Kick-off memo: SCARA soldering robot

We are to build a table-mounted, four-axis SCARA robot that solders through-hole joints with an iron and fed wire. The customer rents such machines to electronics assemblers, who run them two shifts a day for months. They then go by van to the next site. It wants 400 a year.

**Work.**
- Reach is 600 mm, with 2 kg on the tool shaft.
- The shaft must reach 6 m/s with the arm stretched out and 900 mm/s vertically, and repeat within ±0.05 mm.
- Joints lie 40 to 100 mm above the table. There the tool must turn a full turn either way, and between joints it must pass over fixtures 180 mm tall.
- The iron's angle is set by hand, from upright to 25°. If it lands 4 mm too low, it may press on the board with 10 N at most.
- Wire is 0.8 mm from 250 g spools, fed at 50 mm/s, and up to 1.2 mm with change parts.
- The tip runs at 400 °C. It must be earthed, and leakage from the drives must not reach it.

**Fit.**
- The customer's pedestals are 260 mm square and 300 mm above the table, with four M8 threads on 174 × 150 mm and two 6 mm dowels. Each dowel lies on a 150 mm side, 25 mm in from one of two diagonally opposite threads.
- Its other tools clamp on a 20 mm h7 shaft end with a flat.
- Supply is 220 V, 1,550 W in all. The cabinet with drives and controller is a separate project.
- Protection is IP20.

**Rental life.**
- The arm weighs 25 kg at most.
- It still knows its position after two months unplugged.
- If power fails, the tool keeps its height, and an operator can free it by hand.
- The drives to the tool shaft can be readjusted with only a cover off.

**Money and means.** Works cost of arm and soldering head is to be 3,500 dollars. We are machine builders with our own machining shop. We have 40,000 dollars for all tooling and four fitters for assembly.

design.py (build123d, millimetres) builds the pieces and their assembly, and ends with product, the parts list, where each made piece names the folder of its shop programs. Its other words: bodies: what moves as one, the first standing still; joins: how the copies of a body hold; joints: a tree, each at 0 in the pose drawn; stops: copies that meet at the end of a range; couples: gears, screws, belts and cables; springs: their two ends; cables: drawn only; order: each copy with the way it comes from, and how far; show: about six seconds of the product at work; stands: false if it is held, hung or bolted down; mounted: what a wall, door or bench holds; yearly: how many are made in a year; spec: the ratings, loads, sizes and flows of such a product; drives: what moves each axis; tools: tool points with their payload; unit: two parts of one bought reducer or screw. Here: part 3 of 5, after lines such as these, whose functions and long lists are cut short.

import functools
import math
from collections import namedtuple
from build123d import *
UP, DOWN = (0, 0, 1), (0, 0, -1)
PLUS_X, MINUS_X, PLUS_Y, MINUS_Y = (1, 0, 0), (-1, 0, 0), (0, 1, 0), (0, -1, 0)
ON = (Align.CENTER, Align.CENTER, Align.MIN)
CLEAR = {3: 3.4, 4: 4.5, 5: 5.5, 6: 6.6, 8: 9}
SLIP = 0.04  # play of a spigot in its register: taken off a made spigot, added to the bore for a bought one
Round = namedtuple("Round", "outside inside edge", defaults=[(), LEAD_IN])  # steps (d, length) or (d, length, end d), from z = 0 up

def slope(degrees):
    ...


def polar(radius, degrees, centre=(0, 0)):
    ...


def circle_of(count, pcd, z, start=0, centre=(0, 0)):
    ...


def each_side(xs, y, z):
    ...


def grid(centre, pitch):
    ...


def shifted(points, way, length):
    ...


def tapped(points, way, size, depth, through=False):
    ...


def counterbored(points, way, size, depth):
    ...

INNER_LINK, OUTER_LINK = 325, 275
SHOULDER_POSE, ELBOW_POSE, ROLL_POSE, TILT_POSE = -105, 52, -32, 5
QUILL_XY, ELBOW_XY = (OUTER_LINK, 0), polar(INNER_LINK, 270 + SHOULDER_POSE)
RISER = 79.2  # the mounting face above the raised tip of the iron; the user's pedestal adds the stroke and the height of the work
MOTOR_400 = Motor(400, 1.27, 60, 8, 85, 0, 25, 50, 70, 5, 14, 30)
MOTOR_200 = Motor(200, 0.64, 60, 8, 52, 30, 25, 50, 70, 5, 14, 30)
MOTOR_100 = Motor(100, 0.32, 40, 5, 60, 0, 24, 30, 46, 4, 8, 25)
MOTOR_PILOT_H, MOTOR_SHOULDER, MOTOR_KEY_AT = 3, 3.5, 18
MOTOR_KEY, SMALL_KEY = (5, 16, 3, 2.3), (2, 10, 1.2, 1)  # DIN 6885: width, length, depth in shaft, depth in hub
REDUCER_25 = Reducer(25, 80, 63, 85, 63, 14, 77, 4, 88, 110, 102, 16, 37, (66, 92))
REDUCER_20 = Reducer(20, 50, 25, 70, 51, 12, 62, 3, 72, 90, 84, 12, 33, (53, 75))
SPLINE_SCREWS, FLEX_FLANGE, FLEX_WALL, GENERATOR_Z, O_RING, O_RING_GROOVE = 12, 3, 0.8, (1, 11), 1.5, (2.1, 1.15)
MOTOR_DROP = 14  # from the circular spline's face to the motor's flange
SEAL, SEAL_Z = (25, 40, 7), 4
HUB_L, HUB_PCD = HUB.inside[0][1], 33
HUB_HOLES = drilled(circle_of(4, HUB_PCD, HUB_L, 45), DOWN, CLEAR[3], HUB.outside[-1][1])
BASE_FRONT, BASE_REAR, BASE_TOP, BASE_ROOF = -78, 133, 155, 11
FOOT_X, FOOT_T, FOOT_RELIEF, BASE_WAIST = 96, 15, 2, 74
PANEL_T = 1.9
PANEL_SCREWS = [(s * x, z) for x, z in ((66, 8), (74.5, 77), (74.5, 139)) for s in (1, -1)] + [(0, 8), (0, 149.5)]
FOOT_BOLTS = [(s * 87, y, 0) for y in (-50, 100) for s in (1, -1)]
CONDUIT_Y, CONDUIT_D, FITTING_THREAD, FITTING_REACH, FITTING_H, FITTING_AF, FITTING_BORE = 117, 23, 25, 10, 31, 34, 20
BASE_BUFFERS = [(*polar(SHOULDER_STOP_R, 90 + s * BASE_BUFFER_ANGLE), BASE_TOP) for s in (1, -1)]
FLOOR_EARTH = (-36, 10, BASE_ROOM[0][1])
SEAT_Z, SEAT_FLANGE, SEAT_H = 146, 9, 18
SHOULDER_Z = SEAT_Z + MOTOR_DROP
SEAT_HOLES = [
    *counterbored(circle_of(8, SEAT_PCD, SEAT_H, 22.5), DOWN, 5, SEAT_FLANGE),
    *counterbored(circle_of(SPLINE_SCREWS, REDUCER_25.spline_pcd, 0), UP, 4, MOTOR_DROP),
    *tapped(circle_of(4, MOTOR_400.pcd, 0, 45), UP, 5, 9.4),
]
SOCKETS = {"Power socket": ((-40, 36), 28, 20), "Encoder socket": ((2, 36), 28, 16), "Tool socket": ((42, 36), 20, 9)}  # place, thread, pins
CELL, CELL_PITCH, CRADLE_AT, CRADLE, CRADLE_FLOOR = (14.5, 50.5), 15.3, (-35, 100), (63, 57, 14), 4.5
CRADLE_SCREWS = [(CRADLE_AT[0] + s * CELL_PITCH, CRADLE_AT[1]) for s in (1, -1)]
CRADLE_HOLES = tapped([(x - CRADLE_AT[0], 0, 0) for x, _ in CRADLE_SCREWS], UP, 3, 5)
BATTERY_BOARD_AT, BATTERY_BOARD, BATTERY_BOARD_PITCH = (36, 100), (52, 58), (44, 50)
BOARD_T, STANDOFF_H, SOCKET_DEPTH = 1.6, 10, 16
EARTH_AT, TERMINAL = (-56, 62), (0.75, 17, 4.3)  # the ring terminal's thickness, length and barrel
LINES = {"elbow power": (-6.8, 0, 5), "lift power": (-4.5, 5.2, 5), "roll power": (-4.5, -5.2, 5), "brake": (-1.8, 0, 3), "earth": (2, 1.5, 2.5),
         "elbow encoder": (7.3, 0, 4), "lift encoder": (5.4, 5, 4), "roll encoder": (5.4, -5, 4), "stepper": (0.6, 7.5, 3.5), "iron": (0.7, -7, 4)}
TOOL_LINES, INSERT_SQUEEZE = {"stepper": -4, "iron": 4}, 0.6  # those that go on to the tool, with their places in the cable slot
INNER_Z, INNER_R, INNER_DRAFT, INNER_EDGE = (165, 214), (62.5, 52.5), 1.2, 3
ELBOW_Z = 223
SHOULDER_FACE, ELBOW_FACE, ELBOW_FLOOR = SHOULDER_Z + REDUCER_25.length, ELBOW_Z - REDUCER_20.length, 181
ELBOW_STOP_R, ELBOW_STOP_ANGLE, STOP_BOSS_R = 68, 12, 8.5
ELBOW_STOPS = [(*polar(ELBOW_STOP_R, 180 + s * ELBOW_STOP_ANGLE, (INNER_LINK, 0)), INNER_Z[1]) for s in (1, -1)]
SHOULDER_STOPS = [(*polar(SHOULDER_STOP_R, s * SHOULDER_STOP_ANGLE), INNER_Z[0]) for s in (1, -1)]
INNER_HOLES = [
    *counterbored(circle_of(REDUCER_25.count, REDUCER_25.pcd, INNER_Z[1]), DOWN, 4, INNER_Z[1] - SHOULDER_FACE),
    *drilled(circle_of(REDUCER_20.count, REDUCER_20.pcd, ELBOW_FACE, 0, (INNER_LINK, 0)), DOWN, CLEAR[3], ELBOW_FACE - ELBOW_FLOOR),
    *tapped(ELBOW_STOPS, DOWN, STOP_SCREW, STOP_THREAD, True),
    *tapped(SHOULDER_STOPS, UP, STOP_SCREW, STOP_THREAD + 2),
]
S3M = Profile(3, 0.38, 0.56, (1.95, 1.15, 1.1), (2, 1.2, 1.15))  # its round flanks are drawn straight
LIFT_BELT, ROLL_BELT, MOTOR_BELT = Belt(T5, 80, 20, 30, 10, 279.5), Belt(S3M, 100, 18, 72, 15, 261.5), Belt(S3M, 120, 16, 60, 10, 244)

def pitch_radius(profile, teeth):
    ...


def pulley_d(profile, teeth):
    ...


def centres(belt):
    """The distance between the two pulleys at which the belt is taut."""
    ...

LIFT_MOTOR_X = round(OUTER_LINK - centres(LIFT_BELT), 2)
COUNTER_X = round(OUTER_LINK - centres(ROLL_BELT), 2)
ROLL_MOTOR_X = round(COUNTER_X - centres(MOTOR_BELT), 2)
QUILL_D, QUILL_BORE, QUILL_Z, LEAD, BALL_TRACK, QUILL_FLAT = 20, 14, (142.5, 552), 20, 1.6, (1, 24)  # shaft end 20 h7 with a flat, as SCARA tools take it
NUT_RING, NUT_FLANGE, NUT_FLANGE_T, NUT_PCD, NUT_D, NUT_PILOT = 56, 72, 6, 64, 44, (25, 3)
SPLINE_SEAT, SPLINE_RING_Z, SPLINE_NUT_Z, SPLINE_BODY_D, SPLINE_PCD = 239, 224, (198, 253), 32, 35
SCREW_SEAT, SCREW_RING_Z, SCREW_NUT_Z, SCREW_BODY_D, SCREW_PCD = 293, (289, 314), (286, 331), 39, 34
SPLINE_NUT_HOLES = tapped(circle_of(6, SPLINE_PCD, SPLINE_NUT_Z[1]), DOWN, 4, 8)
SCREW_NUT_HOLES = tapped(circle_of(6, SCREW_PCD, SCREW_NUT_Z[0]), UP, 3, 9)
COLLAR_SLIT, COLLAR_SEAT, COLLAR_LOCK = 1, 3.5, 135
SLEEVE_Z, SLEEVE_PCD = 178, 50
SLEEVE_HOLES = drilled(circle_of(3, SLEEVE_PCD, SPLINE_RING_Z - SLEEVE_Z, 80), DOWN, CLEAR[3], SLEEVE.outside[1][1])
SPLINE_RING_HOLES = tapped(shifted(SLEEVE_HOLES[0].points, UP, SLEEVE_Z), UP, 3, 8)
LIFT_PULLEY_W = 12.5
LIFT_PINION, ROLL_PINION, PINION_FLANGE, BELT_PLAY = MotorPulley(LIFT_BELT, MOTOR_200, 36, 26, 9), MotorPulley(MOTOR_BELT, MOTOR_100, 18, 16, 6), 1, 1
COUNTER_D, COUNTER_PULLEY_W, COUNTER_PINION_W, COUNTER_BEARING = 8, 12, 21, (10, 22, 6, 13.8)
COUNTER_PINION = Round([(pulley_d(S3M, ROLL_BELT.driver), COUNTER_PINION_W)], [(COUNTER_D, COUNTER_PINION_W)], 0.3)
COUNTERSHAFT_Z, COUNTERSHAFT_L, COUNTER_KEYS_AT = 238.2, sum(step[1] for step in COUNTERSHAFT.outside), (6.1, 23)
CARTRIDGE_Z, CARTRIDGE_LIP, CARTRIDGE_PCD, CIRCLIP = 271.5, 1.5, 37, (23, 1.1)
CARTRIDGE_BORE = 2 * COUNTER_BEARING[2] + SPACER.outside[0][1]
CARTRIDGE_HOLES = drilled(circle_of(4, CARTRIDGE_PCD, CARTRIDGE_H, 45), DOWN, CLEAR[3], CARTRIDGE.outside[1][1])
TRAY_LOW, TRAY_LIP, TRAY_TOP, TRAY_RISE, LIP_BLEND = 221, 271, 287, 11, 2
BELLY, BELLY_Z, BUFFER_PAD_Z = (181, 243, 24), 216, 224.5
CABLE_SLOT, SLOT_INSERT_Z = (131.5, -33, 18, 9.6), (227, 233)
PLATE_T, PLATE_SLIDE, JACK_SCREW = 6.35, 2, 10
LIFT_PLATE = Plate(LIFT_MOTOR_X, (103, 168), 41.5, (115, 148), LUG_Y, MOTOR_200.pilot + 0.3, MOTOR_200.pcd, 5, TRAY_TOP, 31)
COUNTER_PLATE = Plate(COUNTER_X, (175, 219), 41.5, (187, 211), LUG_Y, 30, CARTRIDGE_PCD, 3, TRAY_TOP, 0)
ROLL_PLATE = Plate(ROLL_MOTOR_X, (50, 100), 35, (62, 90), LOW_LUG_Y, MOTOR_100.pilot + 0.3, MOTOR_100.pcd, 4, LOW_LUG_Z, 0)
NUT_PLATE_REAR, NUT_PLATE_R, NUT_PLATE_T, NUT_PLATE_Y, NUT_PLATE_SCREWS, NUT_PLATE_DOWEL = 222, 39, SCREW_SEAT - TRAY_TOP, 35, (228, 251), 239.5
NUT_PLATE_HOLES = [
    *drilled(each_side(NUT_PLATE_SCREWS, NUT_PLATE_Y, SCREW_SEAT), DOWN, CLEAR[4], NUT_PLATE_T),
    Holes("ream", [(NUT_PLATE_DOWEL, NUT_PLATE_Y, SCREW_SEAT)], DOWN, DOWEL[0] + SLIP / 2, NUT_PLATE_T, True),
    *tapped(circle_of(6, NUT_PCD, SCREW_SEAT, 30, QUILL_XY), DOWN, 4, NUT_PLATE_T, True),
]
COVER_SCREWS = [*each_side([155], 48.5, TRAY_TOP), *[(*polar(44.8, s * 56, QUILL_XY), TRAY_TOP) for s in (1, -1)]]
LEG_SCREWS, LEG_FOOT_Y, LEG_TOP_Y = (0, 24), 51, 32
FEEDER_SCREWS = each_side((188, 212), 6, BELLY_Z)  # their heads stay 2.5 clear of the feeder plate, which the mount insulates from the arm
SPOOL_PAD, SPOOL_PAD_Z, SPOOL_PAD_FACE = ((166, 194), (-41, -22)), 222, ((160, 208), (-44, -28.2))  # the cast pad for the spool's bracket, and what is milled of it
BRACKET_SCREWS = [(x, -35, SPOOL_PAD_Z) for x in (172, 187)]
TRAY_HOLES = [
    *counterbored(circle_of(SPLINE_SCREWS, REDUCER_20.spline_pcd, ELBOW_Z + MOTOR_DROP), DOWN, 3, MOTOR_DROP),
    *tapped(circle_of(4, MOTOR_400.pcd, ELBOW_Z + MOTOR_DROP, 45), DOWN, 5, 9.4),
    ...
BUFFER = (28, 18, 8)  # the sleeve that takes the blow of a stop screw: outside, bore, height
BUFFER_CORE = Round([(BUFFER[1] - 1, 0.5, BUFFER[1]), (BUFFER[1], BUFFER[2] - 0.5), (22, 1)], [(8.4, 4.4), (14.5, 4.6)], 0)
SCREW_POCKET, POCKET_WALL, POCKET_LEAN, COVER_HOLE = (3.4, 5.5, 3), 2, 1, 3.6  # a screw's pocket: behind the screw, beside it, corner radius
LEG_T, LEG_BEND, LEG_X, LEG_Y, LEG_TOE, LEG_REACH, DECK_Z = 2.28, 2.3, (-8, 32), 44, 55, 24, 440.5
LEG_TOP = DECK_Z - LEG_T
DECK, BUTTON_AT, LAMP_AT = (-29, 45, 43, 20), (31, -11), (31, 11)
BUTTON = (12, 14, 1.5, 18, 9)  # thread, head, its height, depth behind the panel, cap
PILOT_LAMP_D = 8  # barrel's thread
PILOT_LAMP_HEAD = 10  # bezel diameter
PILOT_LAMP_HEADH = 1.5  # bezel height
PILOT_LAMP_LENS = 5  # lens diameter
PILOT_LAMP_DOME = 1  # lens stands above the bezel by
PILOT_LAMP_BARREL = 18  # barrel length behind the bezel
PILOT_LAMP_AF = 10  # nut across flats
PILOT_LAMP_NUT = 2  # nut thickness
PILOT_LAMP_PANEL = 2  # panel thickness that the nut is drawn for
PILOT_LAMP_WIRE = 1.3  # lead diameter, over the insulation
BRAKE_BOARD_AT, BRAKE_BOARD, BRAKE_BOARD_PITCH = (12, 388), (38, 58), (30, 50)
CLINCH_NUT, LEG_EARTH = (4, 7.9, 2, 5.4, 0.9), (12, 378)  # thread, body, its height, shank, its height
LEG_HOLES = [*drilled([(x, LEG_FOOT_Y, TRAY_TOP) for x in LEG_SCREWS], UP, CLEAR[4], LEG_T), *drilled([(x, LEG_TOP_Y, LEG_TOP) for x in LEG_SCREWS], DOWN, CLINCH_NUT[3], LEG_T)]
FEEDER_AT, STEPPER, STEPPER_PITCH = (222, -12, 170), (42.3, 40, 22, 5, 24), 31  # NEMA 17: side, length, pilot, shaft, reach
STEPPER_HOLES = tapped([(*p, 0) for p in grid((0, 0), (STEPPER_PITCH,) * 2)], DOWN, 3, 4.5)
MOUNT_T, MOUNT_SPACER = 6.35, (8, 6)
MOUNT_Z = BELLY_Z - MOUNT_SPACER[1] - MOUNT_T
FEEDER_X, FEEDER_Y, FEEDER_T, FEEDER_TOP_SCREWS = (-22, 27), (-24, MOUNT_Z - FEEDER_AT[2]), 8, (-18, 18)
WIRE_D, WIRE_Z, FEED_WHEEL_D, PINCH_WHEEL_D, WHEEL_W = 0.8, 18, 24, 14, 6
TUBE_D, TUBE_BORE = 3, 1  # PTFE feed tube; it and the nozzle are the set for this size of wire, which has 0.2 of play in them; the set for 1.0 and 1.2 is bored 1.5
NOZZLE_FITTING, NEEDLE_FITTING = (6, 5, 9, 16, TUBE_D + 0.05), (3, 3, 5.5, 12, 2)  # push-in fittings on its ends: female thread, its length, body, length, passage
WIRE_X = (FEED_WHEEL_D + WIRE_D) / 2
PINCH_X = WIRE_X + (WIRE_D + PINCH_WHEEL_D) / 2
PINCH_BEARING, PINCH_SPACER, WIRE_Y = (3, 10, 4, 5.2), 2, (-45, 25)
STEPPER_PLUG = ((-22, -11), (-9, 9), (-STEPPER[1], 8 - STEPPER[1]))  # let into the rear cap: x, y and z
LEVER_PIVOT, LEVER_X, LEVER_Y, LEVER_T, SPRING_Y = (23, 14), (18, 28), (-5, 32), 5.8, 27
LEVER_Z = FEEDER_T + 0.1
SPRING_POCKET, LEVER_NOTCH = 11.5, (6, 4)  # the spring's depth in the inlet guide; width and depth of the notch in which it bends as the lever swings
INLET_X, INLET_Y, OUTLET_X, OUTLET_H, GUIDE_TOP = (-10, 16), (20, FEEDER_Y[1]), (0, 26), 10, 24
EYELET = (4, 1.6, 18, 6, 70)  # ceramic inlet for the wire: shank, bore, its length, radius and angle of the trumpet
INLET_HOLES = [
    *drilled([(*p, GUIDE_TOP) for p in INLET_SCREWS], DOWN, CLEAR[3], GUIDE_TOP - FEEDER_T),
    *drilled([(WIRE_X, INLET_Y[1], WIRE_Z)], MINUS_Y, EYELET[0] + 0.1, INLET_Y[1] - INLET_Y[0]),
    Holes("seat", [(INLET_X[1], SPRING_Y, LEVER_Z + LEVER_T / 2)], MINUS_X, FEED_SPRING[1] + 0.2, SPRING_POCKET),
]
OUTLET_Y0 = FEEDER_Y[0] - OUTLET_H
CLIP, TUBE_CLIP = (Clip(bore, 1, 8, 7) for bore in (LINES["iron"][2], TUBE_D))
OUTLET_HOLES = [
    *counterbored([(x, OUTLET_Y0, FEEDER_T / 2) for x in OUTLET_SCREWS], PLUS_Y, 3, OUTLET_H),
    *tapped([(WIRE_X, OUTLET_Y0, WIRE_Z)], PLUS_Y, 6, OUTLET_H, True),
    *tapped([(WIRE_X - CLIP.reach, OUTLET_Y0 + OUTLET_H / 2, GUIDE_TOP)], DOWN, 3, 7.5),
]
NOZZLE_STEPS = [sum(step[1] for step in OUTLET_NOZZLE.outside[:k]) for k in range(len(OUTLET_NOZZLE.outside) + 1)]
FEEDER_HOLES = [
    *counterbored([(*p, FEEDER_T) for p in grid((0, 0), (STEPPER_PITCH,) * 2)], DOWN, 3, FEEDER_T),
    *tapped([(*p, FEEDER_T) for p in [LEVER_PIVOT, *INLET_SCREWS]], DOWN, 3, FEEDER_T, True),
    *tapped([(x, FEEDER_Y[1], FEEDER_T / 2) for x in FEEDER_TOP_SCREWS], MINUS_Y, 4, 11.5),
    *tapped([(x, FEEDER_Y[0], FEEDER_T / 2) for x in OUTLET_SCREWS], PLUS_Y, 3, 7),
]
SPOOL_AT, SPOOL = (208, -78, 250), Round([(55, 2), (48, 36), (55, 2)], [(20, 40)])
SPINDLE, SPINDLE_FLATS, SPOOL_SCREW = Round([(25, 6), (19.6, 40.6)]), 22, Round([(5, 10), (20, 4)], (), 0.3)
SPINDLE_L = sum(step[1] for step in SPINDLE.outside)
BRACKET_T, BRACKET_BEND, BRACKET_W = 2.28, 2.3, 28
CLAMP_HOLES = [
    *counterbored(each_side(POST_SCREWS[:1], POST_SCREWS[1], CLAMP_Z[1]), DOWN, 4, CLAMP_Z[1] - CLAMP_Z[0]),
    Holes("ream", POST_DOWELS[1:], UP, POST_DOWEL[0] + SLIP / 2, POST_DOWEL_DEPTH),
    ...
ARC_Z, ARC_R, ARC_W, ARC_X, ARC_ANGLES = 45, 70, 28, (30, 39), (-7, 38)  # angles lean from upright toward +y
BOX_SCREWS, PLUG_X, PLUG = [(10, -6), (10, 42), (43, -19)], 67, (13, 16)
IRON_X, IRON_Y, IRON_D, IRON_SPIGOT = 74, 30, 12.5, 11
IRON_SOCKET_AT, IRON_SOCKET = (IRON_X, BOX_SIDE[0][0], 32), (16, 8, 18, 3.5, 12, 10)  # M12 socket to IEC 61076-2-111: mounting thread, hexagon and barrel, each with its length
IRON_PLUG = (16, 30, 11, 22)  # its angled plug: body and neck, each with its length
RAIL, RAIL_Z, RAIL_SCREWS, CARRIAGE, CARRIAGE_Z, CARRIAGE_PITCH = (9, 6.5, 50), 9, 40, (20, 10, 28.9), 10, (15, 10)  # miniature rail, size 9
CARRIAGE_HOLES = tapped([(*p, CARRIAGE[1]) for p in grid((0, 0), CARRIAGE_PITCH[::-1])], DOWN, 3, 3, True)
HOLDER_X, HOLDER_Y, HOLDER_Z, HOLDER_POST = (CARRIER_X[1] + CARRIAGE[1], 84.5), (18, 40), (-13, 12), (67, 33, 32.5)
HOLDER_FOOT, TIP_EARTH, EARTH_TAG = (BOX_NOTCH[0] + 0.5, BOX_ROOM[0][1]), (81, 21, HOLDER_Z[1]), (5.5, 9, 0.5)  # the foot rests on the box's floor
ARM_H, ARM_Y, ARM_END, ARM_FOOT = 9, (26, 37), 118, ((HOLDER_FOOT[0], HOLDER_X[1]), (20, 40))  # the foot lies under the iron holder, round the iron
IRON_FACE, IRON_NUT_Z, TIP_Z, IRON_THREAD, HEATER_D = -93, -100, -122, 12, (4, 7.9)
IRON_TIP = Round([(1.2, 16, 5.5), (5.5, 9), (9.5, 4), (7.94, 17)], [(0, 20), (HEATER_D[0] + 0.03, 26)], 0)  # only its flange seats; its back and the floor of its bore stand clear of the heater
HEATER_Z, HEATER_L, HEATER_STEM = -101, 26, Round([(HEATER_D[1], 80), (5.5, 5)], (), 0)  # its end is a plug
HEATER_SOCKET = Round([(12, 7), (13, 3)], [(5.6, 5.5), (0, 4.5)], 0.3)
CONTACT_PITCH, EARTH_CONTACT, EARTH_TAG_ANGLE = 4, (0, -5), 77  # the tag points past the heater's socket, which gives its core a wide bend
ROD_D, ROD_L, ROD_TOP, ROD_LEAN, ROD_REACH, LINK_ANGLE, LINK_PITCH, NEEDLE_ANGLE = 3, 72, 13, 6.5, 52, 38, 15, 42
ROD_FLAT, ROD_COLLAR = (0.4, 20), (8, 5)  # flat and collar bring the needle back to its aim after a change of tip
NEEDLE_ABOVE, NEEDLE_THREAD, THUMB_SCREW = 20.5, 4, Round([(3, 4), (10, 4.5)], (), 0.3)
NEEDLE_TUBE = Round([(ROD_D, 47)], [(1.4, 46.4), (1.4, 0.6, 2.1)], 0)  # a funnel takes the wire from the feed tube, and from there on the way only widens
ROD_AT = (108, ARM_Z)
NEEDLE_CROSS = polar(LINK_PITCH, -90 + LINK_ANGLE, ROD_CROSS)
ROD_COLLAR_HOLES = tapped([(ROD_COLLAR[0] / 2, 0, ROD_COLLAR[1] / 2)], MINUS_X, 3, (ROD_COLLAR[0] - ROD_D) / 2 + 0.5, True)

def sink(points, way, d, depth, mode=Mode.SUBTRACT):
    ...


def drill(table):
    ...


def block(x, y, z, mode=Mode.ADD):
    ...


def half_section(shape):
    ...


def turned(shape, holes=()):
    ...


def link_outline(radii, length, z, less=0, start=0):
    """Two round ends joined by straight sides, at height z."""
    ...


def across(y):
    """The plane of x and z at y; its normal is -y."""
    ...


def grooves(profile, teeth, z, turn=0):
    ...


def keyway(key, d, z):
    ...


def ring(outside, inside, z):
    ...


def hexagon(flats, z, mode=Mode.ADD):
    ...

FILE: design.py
def make_spline_nut():
    low, high = SPLINE_NUT_Z
    with BuildPart() as nut:
        with Locations((0, 0, low)):
            add(turned(Round([(SPLINE_BODY_D, SPLINE_RING_Z - low), (NUT_D, high - SPLINE_RING_Z), NUT_PILOT], [(QUILL_D + SLIP / 2, high - low + NUT_PILOT[1])], 0.3)))
        drill(SPLINE_NUT_HOLES)
    return nut.part


def make_screw_nut():
    low, high = SCREW_NUT_Z
    with BuildPart() as nut:
        with Locations((0, 0, low - NUT_PILOT[1])):
            add(turned(Round([NUT_PILOT, (NUT_D, SCREW_RING_Z[1] - low), (SCREW_BODY_D, high - SCREW_RING_Z[1])], [(QUILL_D + SLIP / 2, high - low + NUT_PILOT[1])], 0.3)))
        drill(SCREW_NUT_HOLES)
    return nut.part


def support_ring(z, seat, holes=()):
    with BuildPart() as bearing:
        add(ring(NUT_RING, NUT_D, z))
        add(ring(NUT_FLANGE, NUT_D, (seat, seat + NUT_FLANGE_T)))
        sink(circle_of(6, NUT_PCD, seat, 30), UP, CLEAR[4], NUT_FLANGE_T)
        drill(holes)
    return bearing.part


def make_spline_nut_bearing():
    return support_ring((SPLINE_RING_Z, SPLINE_SEAT + NUT_FLANGE_T), SPLINE_SEAT, SPLINE_RING_HOLES)


def make_screw_nut_bearing():
    return support_ring(SCREW_RING_Z, SCREW_SEAT)


def make_belt(belt):
    """An endless belt round its driven pulley, at the origin, and its driver on -x."""
    profile, span = belt.profile, centres(belt)
    r1, r2 = (pitch_radius(profile, n) for n in (belt.driver, belt.driven))
    lean = math.asin((r2 - r1) / span)
    wrap, run = r2 * (math.pi / 2 + lean), span * math.cos(lean)

    def along(s, h):  # s along the pitch line from the driven pulley's crown, h outside it
        s = (s + belt.teeth * profile.pitch / 2) % (belt.teeth * profile.pitch) - belt.teeth * profile.pitch / 2
        side, s = math.copysign(1, s), abs(s)
        if s > wrap + run:
            x, y = polar(r1 + h, math.degrees(wrap / r2 + (s - wrap - run) / r1), (-span, 0))
        else:
            x, y = polar(max(s - wrap, 0), 180 + math.degrees(lean), polar(r2 + h, math.degrees(min(s, wrap) / r2)))
        return x, side * y

    root, tip, height = profile.tooth
    tooth = [(-root / 2, 0), (-tip / 2, height), (tip / 2, height), (root / 2, 0)]
    with BuildPart() as loop:
        extrude(link_outline((r1 + profile.back, r2 + profile.back), span, 0, 0, -span), belt.width / 2, both=True)
        extrude(Face(Wire.make_polygon([along(k * profile.pitch + u, -profile.land - h) for k in range(belt.teeth) for u, h in tooth])), belt.width, both=True, mode=Mode.SUBTRACT)
    return loop.part


def pinion_screw(pinion):
    """The set screw's hole in a motor pulley, whose teeth are centred on z = 0 and whose hub points down."""
    return tapped([(pinion.hub / 2, 0, -(pinion.belt.width + BELT_PLAY + pinion.hub_l) / 2 - PINION_FLANGE)], MINUS_X, 3, (pinion.hub - pinion.motor.shaft) / 2 + 0.5, True)

def make_motor_pulley(pinion):
    belt, face = pinion.belt, pinion.belt.width + BELT_PLAY
    flange = (pinion.flange, PINION_FLANGE)
    steps = [(pinion.hub, pinion.hub_l), flange, (pulley_d(belt.profile, belt.driver), face), flange]
    with BuildPart() as pulley:
        with Locations((0, 0, -face / 2 - PINION_FLANGE - pinion.hub_l)):
            add(turned(Round(steps, [(pinion.motor.shaft, sum(step[1] for step in steps))], 0)))
        extrude(grooves(belt.profile, belt.driver, -face / 2, belt.teeth % 2 / 2), face, UP, mode=Mode.SUBTRACT)
        if pinion.motor.shaft > 10:
            keyway(MOTOR_KEY, pinion.motor.shaft, (-face - pinion.hub_l, face))
        drill(pinion_screw(pinion))
    return pulley.part


def make_countershaft_pinion():
    with BuildPart() as pinion:
        revolve(half_section(COUNTER_PINION), Axis.Z)
        extrude(grooves(S3M, ROLL_BELT.driver, 0), COUNTER_PINION_W, UP, mode=Mode.SUBTRACT)
        keyway(SMALL_KEY, COUNTER_D, (0, COUNTER_PINION_W))
    return pinion.part


def make_bearing_inner(bearing):
    return ring(bearing[3], bearing[0], (0, bearing[2]))


def make_bearing_outer(bearing):
    _, outside, width, split_d = bearing
    shield = (outside - 2.4, 0.2)
    return turned(Round([(outside, width)], [shield, (split_d, width - 0.4), shield], 0))


def make_circlip():
    with BuildPart() as clip:
        with BuildSketch():
            Circle(CIRCLIP[0] / 2)
            with Locations((0, -0.5)):
                Circle(CIRCLIP[0] / 2 - 2, mode=Mode.SUBTRACT)
            with Locations((4.5, -8.3), (-4.5, -8.3)):
                Circle(1.9)
                Circle(1, mode=Mode.SUBTRACT)
            Rectangle(5.1, CIRCLIP[0], align=(Align.CENTER, Align.MAX), mode=Mode.SUBTRACT)
        extrude(amount=1)
    return clip.part


def make_buffer():
    return ring(*BUFFER[:2], (0, BUFFER[2]))


def make_conduit_fitting():
    with BuildPart() as fitting:
        with Locations((0, 0, -FITTING_REACH)):
            add(turned(Round([(FITTING_THREAD, FITTING_REACH), (31, FITTING_H - 7), (32, 7, 26)], (), 0)))
        hexagon(FITTING_AF, (0, 6))
        hexagon(FITTING_AF, (11, FITTING_H - 7))
        sink([(0, 0, -FITTING_REACH)], UP, FITTING_BORE, FITTING_REACH + FITTING_H)
        sink([(0, 0, FITTING_H)], DOWN, CONDUIT_D + 0.2, FITTING_H - 11)
    return fitting.part


def make_conduit_insert():
    """It seals the fitting's bore and grips each line."""
    with BuildPart() as insert:
        sink([(0, 0, 0)], UP, FITTING_BORE + INSERT_SQUEEZE, FITTING_REACH, Mode.ADD)
        for u, v, d in LINES.values():
            sink([(u, v, 0)], UP, d, FITTING_REACH)
    return insert.part


def make_slot_insert():
    height = SLOT_INSERT_Z[1] - SLOT_INSERT_Z[0]
    with BuildPart() as insert:
        with BuildSketch():
            SlotOverall(*[size + INSERT_SQUEEZE for size in CABLE_SLOT[2:]])
        extrude(amount=height)
        for name, x in TOOL_LINES.items():
            sink([(x, 0, 0)], UP, LINES[name][2], height)
    return insert.part


def make_tube_fitting(fitting):
    """Its female thread opens on z = 0, and the tube is pushed in from the other end: up to the passage, or through it where that is wide enough."""
    thread, reach, body, length, passage = fitting
    shape = Round([(body, length - 2), (TUBE_D + 1.2, 1), (body - 0.5, 1)], [(thread, reach), (passage, 0.5), (TUBE_D + 0.05, length - reach - 0.5)], 0)
    return turned(shape)  # its hexagon is drawn round


def make_inlet_eyelet():
    """The trumpet stands on z = 0, and the shank reaches down to the wheels."""
    shank, bore, length, radius, angle = EYELET
    lip = polar(radius, 180 - angle, (bore / 2 + radius, 0))
    with BuildPart() as eyelet:
        with BuildSketch(Plane.XZ):
            with BuildLine():
                Polyline(lip, (lip[0] + 0.6, lip[1]), (lip[0] + 0.6, 0), (shank / 2, 0), (shank / 2, -length), (bore / 2, -length), (bore / 2, 0))
                RadiusArc((bore / 2, 0), lip, radius)
            make_face()
        revolve(axis=Axis.Z)
    return eyelet.part


def make_socket(thread):
    """A round panel socket; z = 0 is the panel's outer face, and the contacts lie toward +z."""
    with BuildPart() as socket:
        with Locations((0, 0, -12)):
            add(turned(Round([(thread, 10), (thread + 4, 2), (thread, 10), (thread - 5, SOCKET_DEPTH - 10)], (), 0.3)))
        sink([(0, 0, -12)], UP, thread - 4, 9)
        block((-1, 1), (thread / 2 - 3.5, thread / 2 - 1), (-12, -3))  # key for the plug
    return socket.part


def cell_places():
    return [((k - 1.5) * CELL_PITCH, -CELL[1] / 2, CRADLE_FLOOR + CELL[0] / 2) for k in range(4)]


def make_cell_cradle():
    with BuildPart() as cradle:
        Box(*CRADLE, align=ON)
        sink(cell_places(), PLUS_Y, *CELL)
        drill(CRADLE_HOLES)
    return cradle.part


def make_cell():
    return turned(Round([(CELL[0], CELL[1] - 1.2), (5, 1.2)], (), 0.3))


def make_ring_terminal():
    thickness, length, barrel = TERMINAL
    with BuildPart() as terminal:
        sink([(0, 0, 0)], UP, 8, thickness, Mode.ADD)
        block((0, 8), (-2, 2), (0, thickness))
        sink([(length, 0, barrel / 2)], MINUS_X, barrel, 10, Mode.ADD)
        sink([(0, 0, 0)], UP, 4.3, thickness)
    return terminal.part


def make_earth_tag():
    eye, length, thickness = EARTH_TAG
    with BuildPart() as tag:
        sink([(0, 0, 0)], UP, eye, thickness, Mode.ADD)
        block((0, length), (-1.25, 1.25), (0, thickness))
        sink([(0, 0, 0)], UP, 3.2, thickness)
    return tag.part


def make_iron_socket():
    """z = 0 is the box's outer face, and the plug comes from +z."""
    thread, reach, flats, flange, barrel, length = IRON_SOCKET
    with BuildPart() as socket:
        with Locations((0, 0, -reach)):
            add(turned(Round([(thread, reach + flange), (barrel, length)], (), 0.3)))
        hexagon(flats, (0, flange))
        sink([(0, 0, flange + length)], DOWN, barrel - 3, length - 1)
        block((-0.6, 0.6), (barrel / 2 - 2.5, barrel / 2 - 1), (flange, flange + length))  # key for the plug
    return socket.part


def make_iron_plug():
    """Its coupling nut opens on z = 0, and the lead leaves along x."""
    body, length, neck, reach = IRON_PLUG
    with BuildPart() as plug:
        add(turned(Round([(body, 11), (body - 3, 1), (body - 1, length - 12)], [(IRON_SOCKET[4], IRON_SOCKET[5] - 2), (0, length - IRON_SOCKET[5] + 2)], 0.3)))
        sink([(0, 0, length - body / 2)], PLUS_X, neck, reach, Mode.ADD)
    return plug.part


def make_spool():
    return turned(SPOOL)


def make_spool_screw():
    return turned(SPOOL_SCREW)


def make_release_button():
    """z = 0 is the panel's face."""
    thread, head, height, depth, cap = BUTTON
    with BuildPart() as barrel:
        with Locations((0, 0, -depth)):
            add(turned(Round([(thread, depth), (head, height)], (), 0.3)))
        sink([(0, 0, height)], DOWN, cap + 0.04, 6)
    return barrel.part


def make_button_cap():
    return turned(Round([(BUTTON[4], 4.8)], (), 0.3))


def make_pilot_lamp_bezel():
    with BuildPart() as bezel:
        Cylinder(PILOT_LAMP_HEAD / 2, PILOT_LAMP_HEADH, align=(Align.CENTER, Align.CENTER, Align.MIN))
        chamfer(bezel.edges().group_by(Axis.Z)[-1], 0.35 * PILOT_LAMP_HEADH)
        Cylinder(PILOT_LAMP_D / 2, PILOT_LAMP_BARREL, align=(Align.CENTER, Align.CENTER, Align.MAX))
        chamfer(bezel.edges().group_by(Axis.Z)[0], 0.4)
        with Locations((0, 0, PILOT_LAMP_HEADH)):
            Cylinder(PILOT_LAMP_LENS / 2, PILOT_LAMP_HEADH + 2, align=(Align.CENTER, Align.CENTER, Align.MAX), mode=Mode.SUBTRACT)
    return bezel.part


def make_pilot_lamp_lens():
    with BuildPart() as lens:
        with Locations((0, 0, -2)):
            Cylinder(PILOT_LAMP_LENS / 2 - 0.03, PILOT_LAMP_HEADH + PILOT_LAMP_DOME + 2, align=(Align.CENTER, Align.CENTER, Align.MIN))
        fillet(lens.edges().group_by(Axis.Z)[-1], 0.95 * PILOT_LAMP_DOME)
    return lens.part


def make_pilot_lamp_nut():
    with BuildPart() as nut:
        with BuildSketch(Plane.XY.offset(-PILOT_LAMP_PANEL - PILOT_LAMP_NUT)):
            RegularPolygon(PILOT_LAMP_AF / 2, 6, major_radius=False)
            Circle(PILOT_LAMP_D / 2 + 0.03, mode=Mode.SUBTRACT)
        extrude(amount=PILOT_LAMP_NUT)
    return nut.part


def make_pilot_lamp_leads():
    with BuildPart() as leads:
        with Locations((-PILOT_LAMP_D / 5, 0, -PILOT_LAMP_BARREL), (PILOT_LAMP_D / 5, 0, -PILOT_LAMP_BARREL)):
            Cylinder(PILOT_LAMP_WIRE / 2, 15, align=(Align.CENTER, Align.CENTER, Align.MAX))
    return leads.part


def make_stepper():
    side, length, pilot, shaft, _ = STEPPER
    with BuildPart() as case:
        for z, height, corner in ((0, 8, 3), (-8, length - 17, 5), (9 - length, 9, 3)):
            with BuildSketch(Plane.XY.offset(z)):
                Rectangle(side, side)
                chamfer(vertices(), corner)
            extrude(amount=-height)
        sink([(0, 0, 0)], UP, pilot, 2, Mode.ADD)
        sink([(0, 0, 2)], DOWN, shaft + 0.04, length - 2)
        sink([(0, 0, -length)], UP, 9, 1.5)
        sink([(*p, -length) for p in grid((0, 0), (STEPPER_PITCH,) * 2)], UP, 5.5, 2.5)
        block(*STEPPER_PLUG, Mode.SUBTRACT)
        drill(STEPPER_HOLES)
    return case.part


def make_stepper_shaft():
    _, length, _, shaft, reach = STEPPER
    with BuildPart() as part:
        sink([(0, 0, reach)], DOWN, shaft, reach + length - 4, Mode.ADD)
        block((-shaft, shaft), (shaft / 2 - 0.5, shaft), (reach - 15, reach), Mode.SUBTRACT)
    return part.part


def make_stepper_plug():
    with BuildPart() as plug:
        block(*STEPPER_PLUG)
    return plug.part


def make_stepper_tie_screw():
    """The head of one of the four screws that hold the stepper's caps together."""
    return turned(Round([(5.5, 2.2)], (), 0.5))


def make_solder_wire():
    return turned(Round([(WIRE_D, WIRE_Y[1] - WIRE_Y[0])], (), 0))


def make_shoulder_screw():
    with BuildPart() as screw:
        with Locations((0, 0, -7)):
            add(turned(Round([(3, 5.5), (2.2, 1.5), (4, 6), (7, 3)], (), 0.2)))
        hexagon(2, (7.5, 9), Mode.SUBTRACT)
    return screw.part


def make_rail():
    """Its underside lies on z = 0, and it runs along x."""
    width, height, length = RAIL
    with BuildPart() as rail:
        Box(length, width, height, align=ON)
        for side in (1, -1):
            block((-length / 2, length / 2), (side * 3.7, side * width), (3.4, 5.2), Mode.SUBTRACT)
        drill(counterbored([(s * RAIL_SCREWS / 2, 0, height) for s in (1, -1)], DOWN, 3, height))
    return rail.part


def make_carriage():
    width, height, length = CARRIAGE
    with BuildPart() as carriage:
        block((-length / 2, length / 2), (-width / 2, width / 2), (2, height))
        block((-length / 2, length / 2), (-RAIL[0] / 2 - 0.02, RAIL[0] / 2 + 0.02), (0, RAIL[1] + 0.02), Mode.SUBTRACT)
        for side in (1, -1):
            block((-length / 2, length / 2), (side * 3.72, side * 5), (3.42, 5.18))  # the rows of balls
        drill(CARRIAGE_HOLES)
    return carriage.part


def make_heater():
    return turned(Round([(HEATER_D[0], HEATER_L)], (), 0))


def make_heater_stem():
    return turned(HEATER_STEM)


def make_heater_socket():
    return turned(HEATER_SOCKET)


def make_iron_tip():
    return turned(IRON_TIP)


def make_rod_collar():
    return turned(Round([ROD_COLLAR], [(ROD_D + SLIP, ROD_COLLAR[1])], 0), ROD_COLLAR_HOLES)


def make_hole_plug():
    with BuildPart() as plug:
        with Locations((0, 0, -5)):
            add(turned(Round([(PLUG[0] - 1, 1.9, PLUG[0] + 0.7), (PLUG[0] - 0.1, 3.1), (PLUG[1], 1.5)], [(PLUG[0] - 2.2, 5), (0, 1.5)], 0)))
    return plug.part


def make_cable_clip(size):
    """A P-clip on z = 0, with its screw at the origin; the bundle runs along x."""
    bundle, t, width, reach = size
    with BuildPart() as clip:
        sink([(-width / 2, -reach, bundle / 2 + t)], PLUS_X, bundle + 2 * t, width, Mode.ADD)
        block((-width / 2, width / 2), (-reach, 3.5), (0, 2 * t))
        sink([(-width / 2, -reach, bundle / 2 + t)], PLUS_X, bundle, width)
        sink([(0, 0, 0)], UP, CLEAR[3], 2 * t)
    return clip.part


# ---- Standard fasteners
CAP, DOME, SET = "ISO4762", "ISO7380", "ISO4026"
HEADS = {CAP: {3: (5.5, 3, 2.5), 4: (7, 4, 3), 5: (8.5, 5, 4), 6: (10, 6, 5), 8: (13, 8, 6)}, DOME: {3: (5.7, 1.65, 2), 4: (7.6, 2.2, 2.5), 8: (14, 4.4, 5)}}  # diameter, height, key


@functools.cache
def make_screw(kind, d, length):
    shank = [(0.77 * d, 0.12 * d, d), (d, length - 0.12 * d)]
    across_head, height, key = HEADS[kind][d] if kind in HEADS else (d, 0, d / 2)
    head = {CAP: [(across_head, 0.9 * height), (across_head, 0.1 * height, 0.9 * across_head)], SET: [],
            DOME: [(across_head, 0.15 * height), (across_head, 0.4 * height, 0.85 * across_head), (0.85 * across_head, 0.45 * height, 0.55 * across_head)]}[kind]
    with BuildPart() as screw:
        with Locations((0, 0, -length)):
            add(turned(Round(shank + head, (), 0)))
        hexagon(key, (height - (0.55 * height or 0.39 * length), height), Mode.SUBTRACT)
    return screw.part


def make_washer(bore, outside, thickness):
    return ring(outside, bore, (0, thickness))


def make_nut(d, flats, height):
    with BuildPart() as nut:
        hexagon(flats, (0, height))
        sink([(0, 0, 0)], UP, d, height)
    return nut.part


def make_clinch_nut():
    d, body, height, shank, reach = CLINCH_NUT
    with BuildPart() as nut:
        add(ring(body, d, (0, height)))
        add(ring(shank, d, (-reach, 0)))
    return nut.part


def make_standoff():
    with BuildPart() as standoff:
        Cylinder(0.59 * 5.5, STANDOFF_H, align=ON)
        chamfer(standoff.edges().filter_by(GeomType.CIRCLE), 0.44)
        with BuildSketch():
            RegularPolygon(5.5 / 2, 6, major_radius=False, rotation=30)
        extrude(amount=STANDOFF_H, mode=Mode.INTERSECT)
        sink([(0, 0, 0)], UP, 3, STANDOFF_H)
    return standoff.part


def make_thumb_screw():
    return turned(THUMB_SCREW)


def make_clamp_set_screw():
    """Its point is z = 0."""
    with BuildPart() as screw:
        add(turned(Round([(1, 1.5, 4), (4, 6.5)], (), 0)))
        hexagon(2, (5.5, 8), Mode.SUBTRACT)
    return screw.part


def make_dowel(size):
    return turned(Round([size], (), size[0] / 10))


# ---- Where everything sits
def at(frame, point, z=UP, x=None):
    return frame * Location(Plane(point, x_dir=x, z_dir=z))


def raised(frame, z, turn=0):
    return frame * Pos(0, 0, z) * Rot(0, 0, turn)


def heads(frame, holes, depth=0):
    """The places of screws that go into holes, with their heads a depth below the mouth."""
    return [at(frame, p, -Vector(holes.way)) for p in shifted(holes.points, holes.way, depth)]


def sunk(frame, seat):
    return heads(frame, seat, seat.depth)


def on(frame, points, z, way=UP):
    return [at(frame, (p[0], p[1], z), way) for p in points]


def key_in(frame, key, d, z):
    return at(frame, (d / 2 - key[2], 0, z), PLUS_X, UP)


def in_head(point, degrees):
    """A place in the plane of the needle holder, with z at an angle from the head's x."""
    u, w = polar(1, degrees)
    return at(HEAD, (point[0], IRON_Y, point[1]), (u, 0, w), PLUS_Y)


WORLD, FLIP = Pos(0, 0, RISER), Rot(180, 0, 0)
INNER = WORLD * Rot(0, 0, 270 + SHOULDER_POSE)
ELBOW = INNER * Pos(INNER_LINK, 0, 0)
OUTER = ELBOW * Rot(0, 0, ELBOW_POSE)
NOSE = OUTER * Pos(*QUILL_XY)
TOOL = NOSE * Rot(0, 0, ROLL_POSE)
HEAD = TOOL * Pos(0, 0, ARC_Z) * Rot(-TILT_POSE, 0, 0)
FEEDER = OUTER * Pos(*FEEDER_AT) * Rot(90, 0, 0)
FRONT, REAR = WORLD * Location(across(BASE_FRONT)), WORLD * Location(across(BASE_REAR + PANEL_T))  # z points out of the front panel, and into the rear one
SHOULDER_MOTOR, SHOULDER_GEAR, SHOULDER_OUT = raised(WORLD, SEAT_Z, 90), raised(WORLD, SHOULDER_Z), raised(INNER, SHOULDER_Z)
ELBOW_MOTOR, ELBOW_GEAR, ELBOW_OUT = raised(OUTER, ELBOW_Z + MOTOR_DROP) * FLIP, raised(OUTER, ELBOW_Z) * FLIP, raised(ELBOW, ELBOW_Z) * FLIP
LIFT_AXIS, COUNTER_AXIS, ROLL_AXIS = (OUTER * Pos(x, 0, 0) for x in (LIFT_MOTOR_X, COUNTER_X, ROLL_MOTOR_X))
LIFT_MOTOR, ROLL_MOTOR = raised(LIFT_AXIS, LIFT_PLATE.z + PLATE_T, 180) * FLIP, raised(ROLL_AXIS, ROLL_PLATE.z + PLATE_T, 180) * FLIP
LIFT_PINION_AT, ROLL_PINION_AT = raised(LIFT_AXIS, LIFT_BELT.z, 180), raised(ROLL_AXIS, MOTOR_BELT.z, 180) * FLIP
ROLL_PULLEY_AT, LIFT_PULLEY_AT = raised(NOSE, SPLINE_NUT_Z[1]), raised(NOSE, SCREW_NUT_Z[0] - LIFT_PULLEY_W)
COUNTER_PULLEY_Z = MOTOR_BELT.z - COUNTER_PULLEY_W / 2
COUNTER_BEARINGS = [raised(COUNTER_AXIS, CARTRIDGE_Z + CARTRIDGE_LIP + z) for z in (0, CARTRIDGE_BORE - COUNTER_BEARING[2])]
PLATES = (COUNTER_PLATE, ROLL_PLATE, LIFT_PLATE)
LEGS = [OUTER, OUTER * Pos(sum(LEG_X), 0, 0) * Rot(0, 0, 180)]
DECK_AT = raised(OUTER, DECK_Z)
BASE_FITTING = WORLD * Pos(0, CONDUIT_Y, BASE_TOP)
CRADLE_FRAME = REAR * Pos(*CRADLE_AT, PANEL_T)
BATTERY_FRAME = REAR * Pos(*BATTERY_BOARD_AT, PANEL_T + STANDOFF_H)
BRAKE_FRAME = at(OUTER, (BRAKE_BOARD_AT[0], LEG_Y - LEG_T - STANDOFF_H, BRAKE_BOARD_AT[1]), MINUS_Y, PLUS_X)
BATTERY_POSTS, BRAKE_POSTS = grid((0, 0), BATTERY_BOARD_PITCH), grid((0, 0), BRAKE_BOARD_PITCH)
SPINDLE_AT = at(OUTER, SPOOL_AT, PLUS_X, UP)
PINCH_AT = FEEDER * Pos(PINCH_X, 0, LEVER_Z + LEVER_T + PINCH_SPACER)
PINCH_SPRING_AT = at(FEEDER, shifted(INLET_HOLES[2].points, MINUS_X, SPRING_POCKET)[0], PLUS_X)
NOZZLE_AT = at(FEEDER, (WIRE_X, OUTLET_Y0 - NOZZLE_STEPS[4], WIRE_Z), PLUS_Y, MINUS_X)
NOZZLE_FITTING_AT, EYELET_AT = raised(NOZZLE_AT, NOZZLE_FITTING[1]) * FLIP, at(FEEDER, (WIRE_X, INLET_Y[1], WIRE_Z), PLUS_Y)
FEEDER_CLIP_AT = at(FEEDER, OUTLET_HOLES[-1].points[0], UP, PLUS_Y)
LEAD_CLIP_AT, TUBE_CLIP_AT = (at(TOOL, p, MINUS_Y, way) for p, way in zip(CLAMP_HOLES[-1].points, (DOWN, UP)))
RAIL_AT, CARRIAGE_AT = (at(HEAD, (HOLDER_X[0], IRON_Y, z), MINUS_X, UP) for z in (RAIL_Z, CARRIAGE_Z))
IRON_AXIS = HEAD * Pos(IRON_X, IRON_Y, 0)
LINK_AT = at(HEAD, (0, IRON_Y, 0), MINUS_Y, PLUS_X)
NEEDLE_AT = in_head(NEEDLE_CROSS, 90 - NEEDLE_ANGLE)
NEEDLE_TUBE_AT, NEEDLE_FITTING_AT = raised(NEEDLE_AT, NEEDLE_ABOVE - NEEDLE_TUBE.outside[0][1]), raised(NEEDLE_AT, NEEDLE_ABOVE - NEEDLE_FITTING[1])
ROD_FRAME = in_head(ROD_AT, 90 - ROD_LEAN)
ROD_COLLAR_AT = raised(ROD_FRAME, ARM_H / 2 / math.cos(math.radians(ROD_LEAN)) + ROD_COLLAR[0] / 2 * slope(ROD_LEAN))
IRON_SLEEVE_AT, EARTH_TAG_AT = raised(IRON_AXIS, IRON_FACE), at(HEAD, TIP_EARTH, UP, (*polar(1, EARTH_TAG_ANGLE), 0))
IRON_SOCKET_FRAME = at(HEAD, IRON_SOCKET_AT, MINUS_Y, UP)
IRON_PLUG_AT = raised(IRON_SOCKET_FRAME, IRON_SOCKET[3] + 2)
WASHERS = {"Foot washer": (8.4, 16, 1.6), "Plate washer": (4.3, 9, 0.8), "Hub washer": (5.3, 20, 1.2), "Countershaft washer": (3.2, 12, 1),
           "Spool washer": (5.3, 25, 1.5), "Mount spacer": (4.3, *MOUNT_SPACER), "Pinch spacer": (3.1, 5, PINCH_SPACER), "Earth washer": (4.3, 8, 0.5)}  # bore, outside, thickness


def over(name, places):
    """The places of screws or nuts that lie on washers."""
    return [raised(place, WASHERS[name][2]) for place in places]


def rotor_of(name, motor):
    """What turns with the motor of the shoulder or the elbow."""
    hub = raised(motor, MOTOR_SHOULDER)
    return {"Arm motor rotor": [motor], "Motor key": [key_in(motor, MOTOR_KEY, MOTOR_400.shaft, MOTOR_KEY_AT)], "Generator hub": [hub],
            f"{name} wave generator": [raised(motor, MOTOR_DROP)], "Hub screw, thread lock": heads(hub, HUB_HOLES[0]),
            "Hub washer": [raised(hub, HUB_L)], "Hub end screw, thread lock": over("Hub washer", [raised(hub, HUB_L)])}


def buffers(places):
    return {"Buffer": places, "Buffer core": places, "Buffer screw": [raised(place, BUFFER_CORE.inside[0][1]) for place in places]}


def earth_points(places, sheets):
    """A toothed washer and a ring terminal on each place. A screw and nut hold them on a sheet, a screw alone on a casting."""
    terminals = over("Earth washer", places)
    tops = [raised(terminal, TERMINAL[0]) for terminal in terminals]
    return {"Earth washer": places, "Earth terminal": terminals, "Earth nut": [top for top, sheet in zip(tops, sheets) if sheet],
            "Earth screw": [raised(place, -sheet) * FLIP if sheet else top for place, top, sheet in zip(places, tops, sheets)]}


def board_fixings(frame, posts, sheet):
    return {"Standoff": on(frame, posts, -STANDOFF_H), "Standoff screw": on(frame, posts, -STANDOFF_H - sheet, DOWN), "Board screw": on(frame, posts, BOARD_T)}


def collar_screw(collar):
    return [at(TOOL, (collar.offset, COLLAR_SEAT, collar.z + collar.h / 2), PLUS_Y)]


FOOT_SEATS = on(WORLD, FOOT_BOLTS, FOOT_T)
STOPS = [*on(INNER, SHOULDER_STOPS, INNER_Z[0], DOWN), *on(INNER, ELBOW_STOPS, INNER_Z[1])]
SLOT_SEATS = [place for plate in PLATES for place in on(OUTER, each_side(plate.slots, plate.slot_y, 0), plate.z + PLATE_T)]
COUNTER_ENDS = [raised(COUNTER_AXIS, COUNTER_PULLEY_Z) * FLIP, raised(COUNTER_AXIS, COUNTERSHAFT_Z + COUNTERSHAFT_L)]

LAYOUT = {
    "base": {
        "Base": [WORLD], "Foot washer": FOOT_SEATS, "Foot bolt": over("Foot washer", FOOT_SEATS),
        "Front panel": [FRONT], "Front panel screw": on(FRONT, PANEL_SCREWS, PANEL_T),
        "Rear panel": [REAR], "Rear panel screw": on(REAR, PANEL_SCREWS[:-1], 0, DOWN),
        "Reducer seat": [raised(WORLD, SEAT_Z)], "Seat screw, thread lock": sunk(raised(WORLD, SEAT_Z), SEAT_HOLES[0]),
        "Shaft seal": [raised(SHOULDER_MOTOR, SEAL_Z)], "Shoulder fixed O-ring": [raised(SHOULDER_GEAR, O_RING_GROOVE[1] / 2)],
        "Shoulder circular spline": [SHOULDER_GEAR], "Shoulder bearing inner ring": [SHOULDER_GEAR], "Shoulder spline screw": sunk(raised(WORLD, SEAT_Z), SEAT_HOLES[2]),
        "Arm motor stator": [SHOULDER_MOTOR], "Arm motor encoder": [SHOULDER_MOTOR], "Arm motor screw": on(SHOULDER_MOTOR, circle_of(4, MOTOR_400.pcd, 0, 45), -MOTOR_400.flange, DOWN),
        **buffers(on(WORLD, BASE_BUFFERS, BASE_TOP)), "Conduit fitting": [BASE_FITTING], "Conduit insert": [raised(BASE_FITTING, -FITTING_REACH)],
        **{name: [REAR * Pos(*place)] for name, (place, _, _) in SOCKETS.items()},
        **{f"{name} nut": [REAR * Pos(*place, PANEL_T)] for name, (place, _, _) in SOCKETS.items()},
        "Cell cradle": [CRADLE_FRAME], "Cradle screw": on(REAR, CRADLE_SCREWS, 0, DOWN), "Cell": [at(CRADLE_FRAME, p, PLUS_Y) for p in cell_places()],
        "Battery board": [BATTERY_FRAME], **board_fixings(BATTERY_FRAME, BATTERY_POSTS, PANEL_T),
        **earth_points([REAR * Pos(*EARTH_AT, PANEL_T), at(WORLD, FLOOR_EARTH, UP, PLUS_Y)], [PANEL_T, 0]),
    },
    "spool": {"Solder spool": [raised(SPINDLE_AT, SPINDLE.outside[0][1] + 0.05)]},
    "shoulder rotor": rotor_of("Shoulder", SHOULDER_MOTOR),
    "inner arm": {
        "Inner arm": [INNER], "Stop screw": STOPS,
        "Shoulder flexspline": [SHOULDER_OUT], "Shoulder bearing outer ring": [SHOULDER_OUT], "Shoulder output screw": sunk(INNER, INNER_HOLES[0]),
        "Shoulder output O-ring": [raised(SHOULDER_OUT, REDUCER_25.length - O_RING_GROOVE[1] / 2)],
        "Elbow flexspline": [ELBOW_OUT], "Elbow bearing outer ring": [ELBOW_OUT], "Elbow output screw": on(INNER, INNER_HOLES[2].points, ELBOW_FLOOR, DOWN),
        "Elbow output O-ring": [raised(ELBOW_OUT, REDUCER_20.length - O_RING_GROOVE[1] / 2)],
    },
    "elbow rotor": rotor_of("Elbow", ELBOW_MOTOR),
    "outer arm": {
        "Outer arm": [OUTER], "Cover": [OUTER], "Cover screw": on(OUTER, COVER_SCREWS, TRAY_TOP + POCKET_WALL),
        "Shaft seal": [raised(ELBOW_MOTOR, SEAL_Z)], "Elbow fixed O-ring": [raised(ELBOW_GEAR, O_RING_GROOVE[1] / 2)],
        "Elbow circular spline": [ELBOW_GEAR], "Elbow bearing inner ring": [ELBOW_GEAR], "Elbow spline screw": sunk(OUTER, TRAY_HOLES[0]),
        "Arm motor stator": [ELBOW_MOTOR], "Arm motor encoder": [ELBOW_MOTOR], "Arm motor screw": on(ELBOW_MOTOR, circle_of(4, MOTOR_400.pcd, 0, 45), -MOTOR_400.flange, DOWN),

        **buffers([at(OUTER, (ELBOW_STOP_R, 0, BUFFER_PAD_Z), DOWN)]),
        "Spline nut bearing": [NOSE], "Spline bearing screw": on(NOSE, circle_of(6, NUT_PCD, 0, 30), SPLINE_SEAT + NUT_FLANGE_T),
        "Nut sleeve": [raised(NOSE, SLEEVE_Z)], "Sleeve screw": on(NOSE, SLEEVE_HOLES[0].points, SPLINE_RING_Z - SLEEVE_HOLES[0].depth, DOWN),
        "Nut plate": [OUTER], "Dowel": on(OUTER, each_side([NUT_PLATE_DOWEL], NUT_PLATE_Y, 0), TRAY_TOP - 6.2), "Nut plate screw": heads(OUTER, NUT_PLATE_HOLES[0]),
        "Screw nut bearing": [NOSE], "Screw bearing screw": on(NOSE, circle_of(6, NUT_PCD, 0, 30), SCREW_SEAT + NUT_FLANGE_T),
        "Countershaft plate": [raised(OUTER, COUNTER_PLATE.z)], "Roll motor plate": [raised(OUTER, ROLL_PLATE.z)], "Lift motor plate": [raised(OUTER, LIFT_PLATE.z)],
        "Plate washer": SLOT_SEATS, "Plate screw": over("Plate washer", SLOT_SEATS),
        "Jack screw, thread lock": [at(OUTER, p, MINUS_X) for plate in PLATES for p in each_side([plate.slots[0] - 2 - JACK_SCREW], plate.slot_y, plate.z + PLATE_T / 2)],
        "Bearing cartridge": [raised(COUNTER_AXIS, CARTRIDGE_Z)], "Cartridge screw": heads(raised(COUNTER_AXIS, CARTRIDGE_Z), CARTRIDGE_HOLES[0]),
        "Countershaft bearing outer": COUNTER_BEARINGS, "Bearing spacer": [raised(COUNTER_BEARINGS[0], COUNTER_BEARING[2])], "Circlip": [raised(COUNTER_BEARINGS[1], COUNTER_BEARING[2])],
        "Lift motor stator": [LIFT_MOTOR], "Lift motor brake": [LIFT_MOTOR], "Lift motor encoder": [LIFT_MOTOR],
        "Lift motor screw": on(LIFT_MOTOR, circle_of(4, MOTOR_200.pcd, 0, 45), -MOTOR_200.flange, DOWN),
        "Roll motor stator": [ROLL_MOTOR], "Roll motor encoder": [ROLL_MOTOR], "Roll motor screw": on(ROLL_MOTOR, circle_of(4, MOTOR_100.pcd, 0, 45), -MOTOR_100.flange, DOWN),
        "Lift belt": [raised(NOSE, LIFT_BELT.z)], "Roll belt": [raised(NOSE, ROLL_BELT.z)], "Roll motor belt": [raised(COUNTER_AXIS, MOTOR_BELT.z)],
        "Harness leg": LEGS, "Leg screw, thread lock": on(OUTER, each_side(LEG_SCREWS, LEG_FOOT_Y, 0), TRAY_TOP + LEG_T),
        "Clinch nut": [place for leg in LEGS for place in on(leg, LEG_HOLES[1].points, LEG_TOP - LEG_T, DOWN)],
        **earth_points([at(LEGS[1], (LEG_EARTH[0], LEG_Y - LEG_T, LEG_EARTH[1]), MINUS_Y, UP)], [LEG_T]),
        "Harness deck": [raised(OUTER, LEG_TOP)], "Deck screw": on(OUTER, each_side(LEG_SCREWS, LEG_TOP_Y, 0), DECK_Z),
        "Conduit fitting": [DECK_AT], "Fitting nut": [raised(OUTER, LEG_TOP) * FLIP], "Conduit insert": [at(WORLD, (*ELBOW_XY, DECK_Z), DOWN, MINUS_X)],
        "Slot insert": [OUTER * Pos(*CABLE_SLOT[:2], SLOT_INSERT_Z[0])],
        "Release button": [DECK_AT * Pos(*BUTTON_AT)], "Button nut": [at(OUTER, (*BUTTON_AT, LEG_TOP), DOWN, PLUS_X)],
        **{name: [DECK_AT * Pos(*LAMP_AT)] for name in ("Lamp", "Lamp lens", "Lamp leads")}, "Lamp nut": [DECK_AT * Pos(*LAMP_AT, PILOT_LAMP_PANEL - LEG_T)],
        "Brake board": [BRAKE_FRAME], **board_fixings(BRAKE_FRAME, BRAKE_POSTS, LEG_T),
        "Feeder mount": [OUTER], "Mount spacer": on(OUTER, FEEDER_SCREWS, MOUNT_Z + MOUNT_T), "Mount screw": on(OUTER, FEEDER_SCREWS, MOUNT_Z, DOWN),
        "Feeder plate": [FEEDER], "Feeder plate screw": heads(FEEDER, FEEDER_HOLES[3], -MOUNT_T),
        "Stepper": [FEEDER], "Stepper plug": [FEEDER], "Stepper tie screw": on(FEEDER, STEPPER_HOLES[0].points, 2.5 - STEPPER[1], DOWN), "Stepper screw": sunk(FEEDER, FEEDER_HOLES[0]),
        "Inlet guide": [FEEDER], "Inlet screw": heads(FEEDER, INLET_HOLES[0]), "Outlet guide": [FEEDER], "Outlet screw": sunk(FEEDER, OUTLET_HOLES[0]), "Outlet nozzle": [NOZZLE_AT],
        "Tube fitting": [NOZZLE_FITTING_AT], "Inlet eyelet": [EYELET_AT], "Cable clip": [FEEDER_CLIP_AT], "Feeder clip screw": [raised(FEEDER_CLIP_AT, 2 * CLIP.t)],
        "Spool bracket": [OUTER], "Bracket screw, thread lock": on(OUTER, BRACKET_SCREWS, SPOOL_PAD_Z - BRACKET_T, DOWN),
        "Spool spindle": [SPINDLE_AT], "Spindle screw, thread lock": [raised(SPINDLE_AT, -BRACKET_T) * FLIP], "Spool washer": [raised(SPINDLE_AT, SPINDLE_L)],
        "Spool thumb screw": over("Spool washer", [raised(SPINDLE_AT, SPINDLE_L - SPOOL_SCREW.outside[0][1])]),
        "Lever pivot, thread lock": [FEEDER * Pos(*LEVER_PIVOT, FEEDER_T)], "Pinch spring": [PINCH_SPRING_AT],
    },
    "button": {"Button cap": [DECK_AT * Pos(*BUTTON_AT, BUTTON[2] - 4.5)]},
    "roll rotor": {"Roll motor rotor": [ROLL_MOTOR], "Roll motor pulley": [ROLL_PINION_AT], "Pulley set screw, thread lock": heads(ROLL_PINION_AT, pinion_screw(ROLL_PINION)[0], 0.5)},
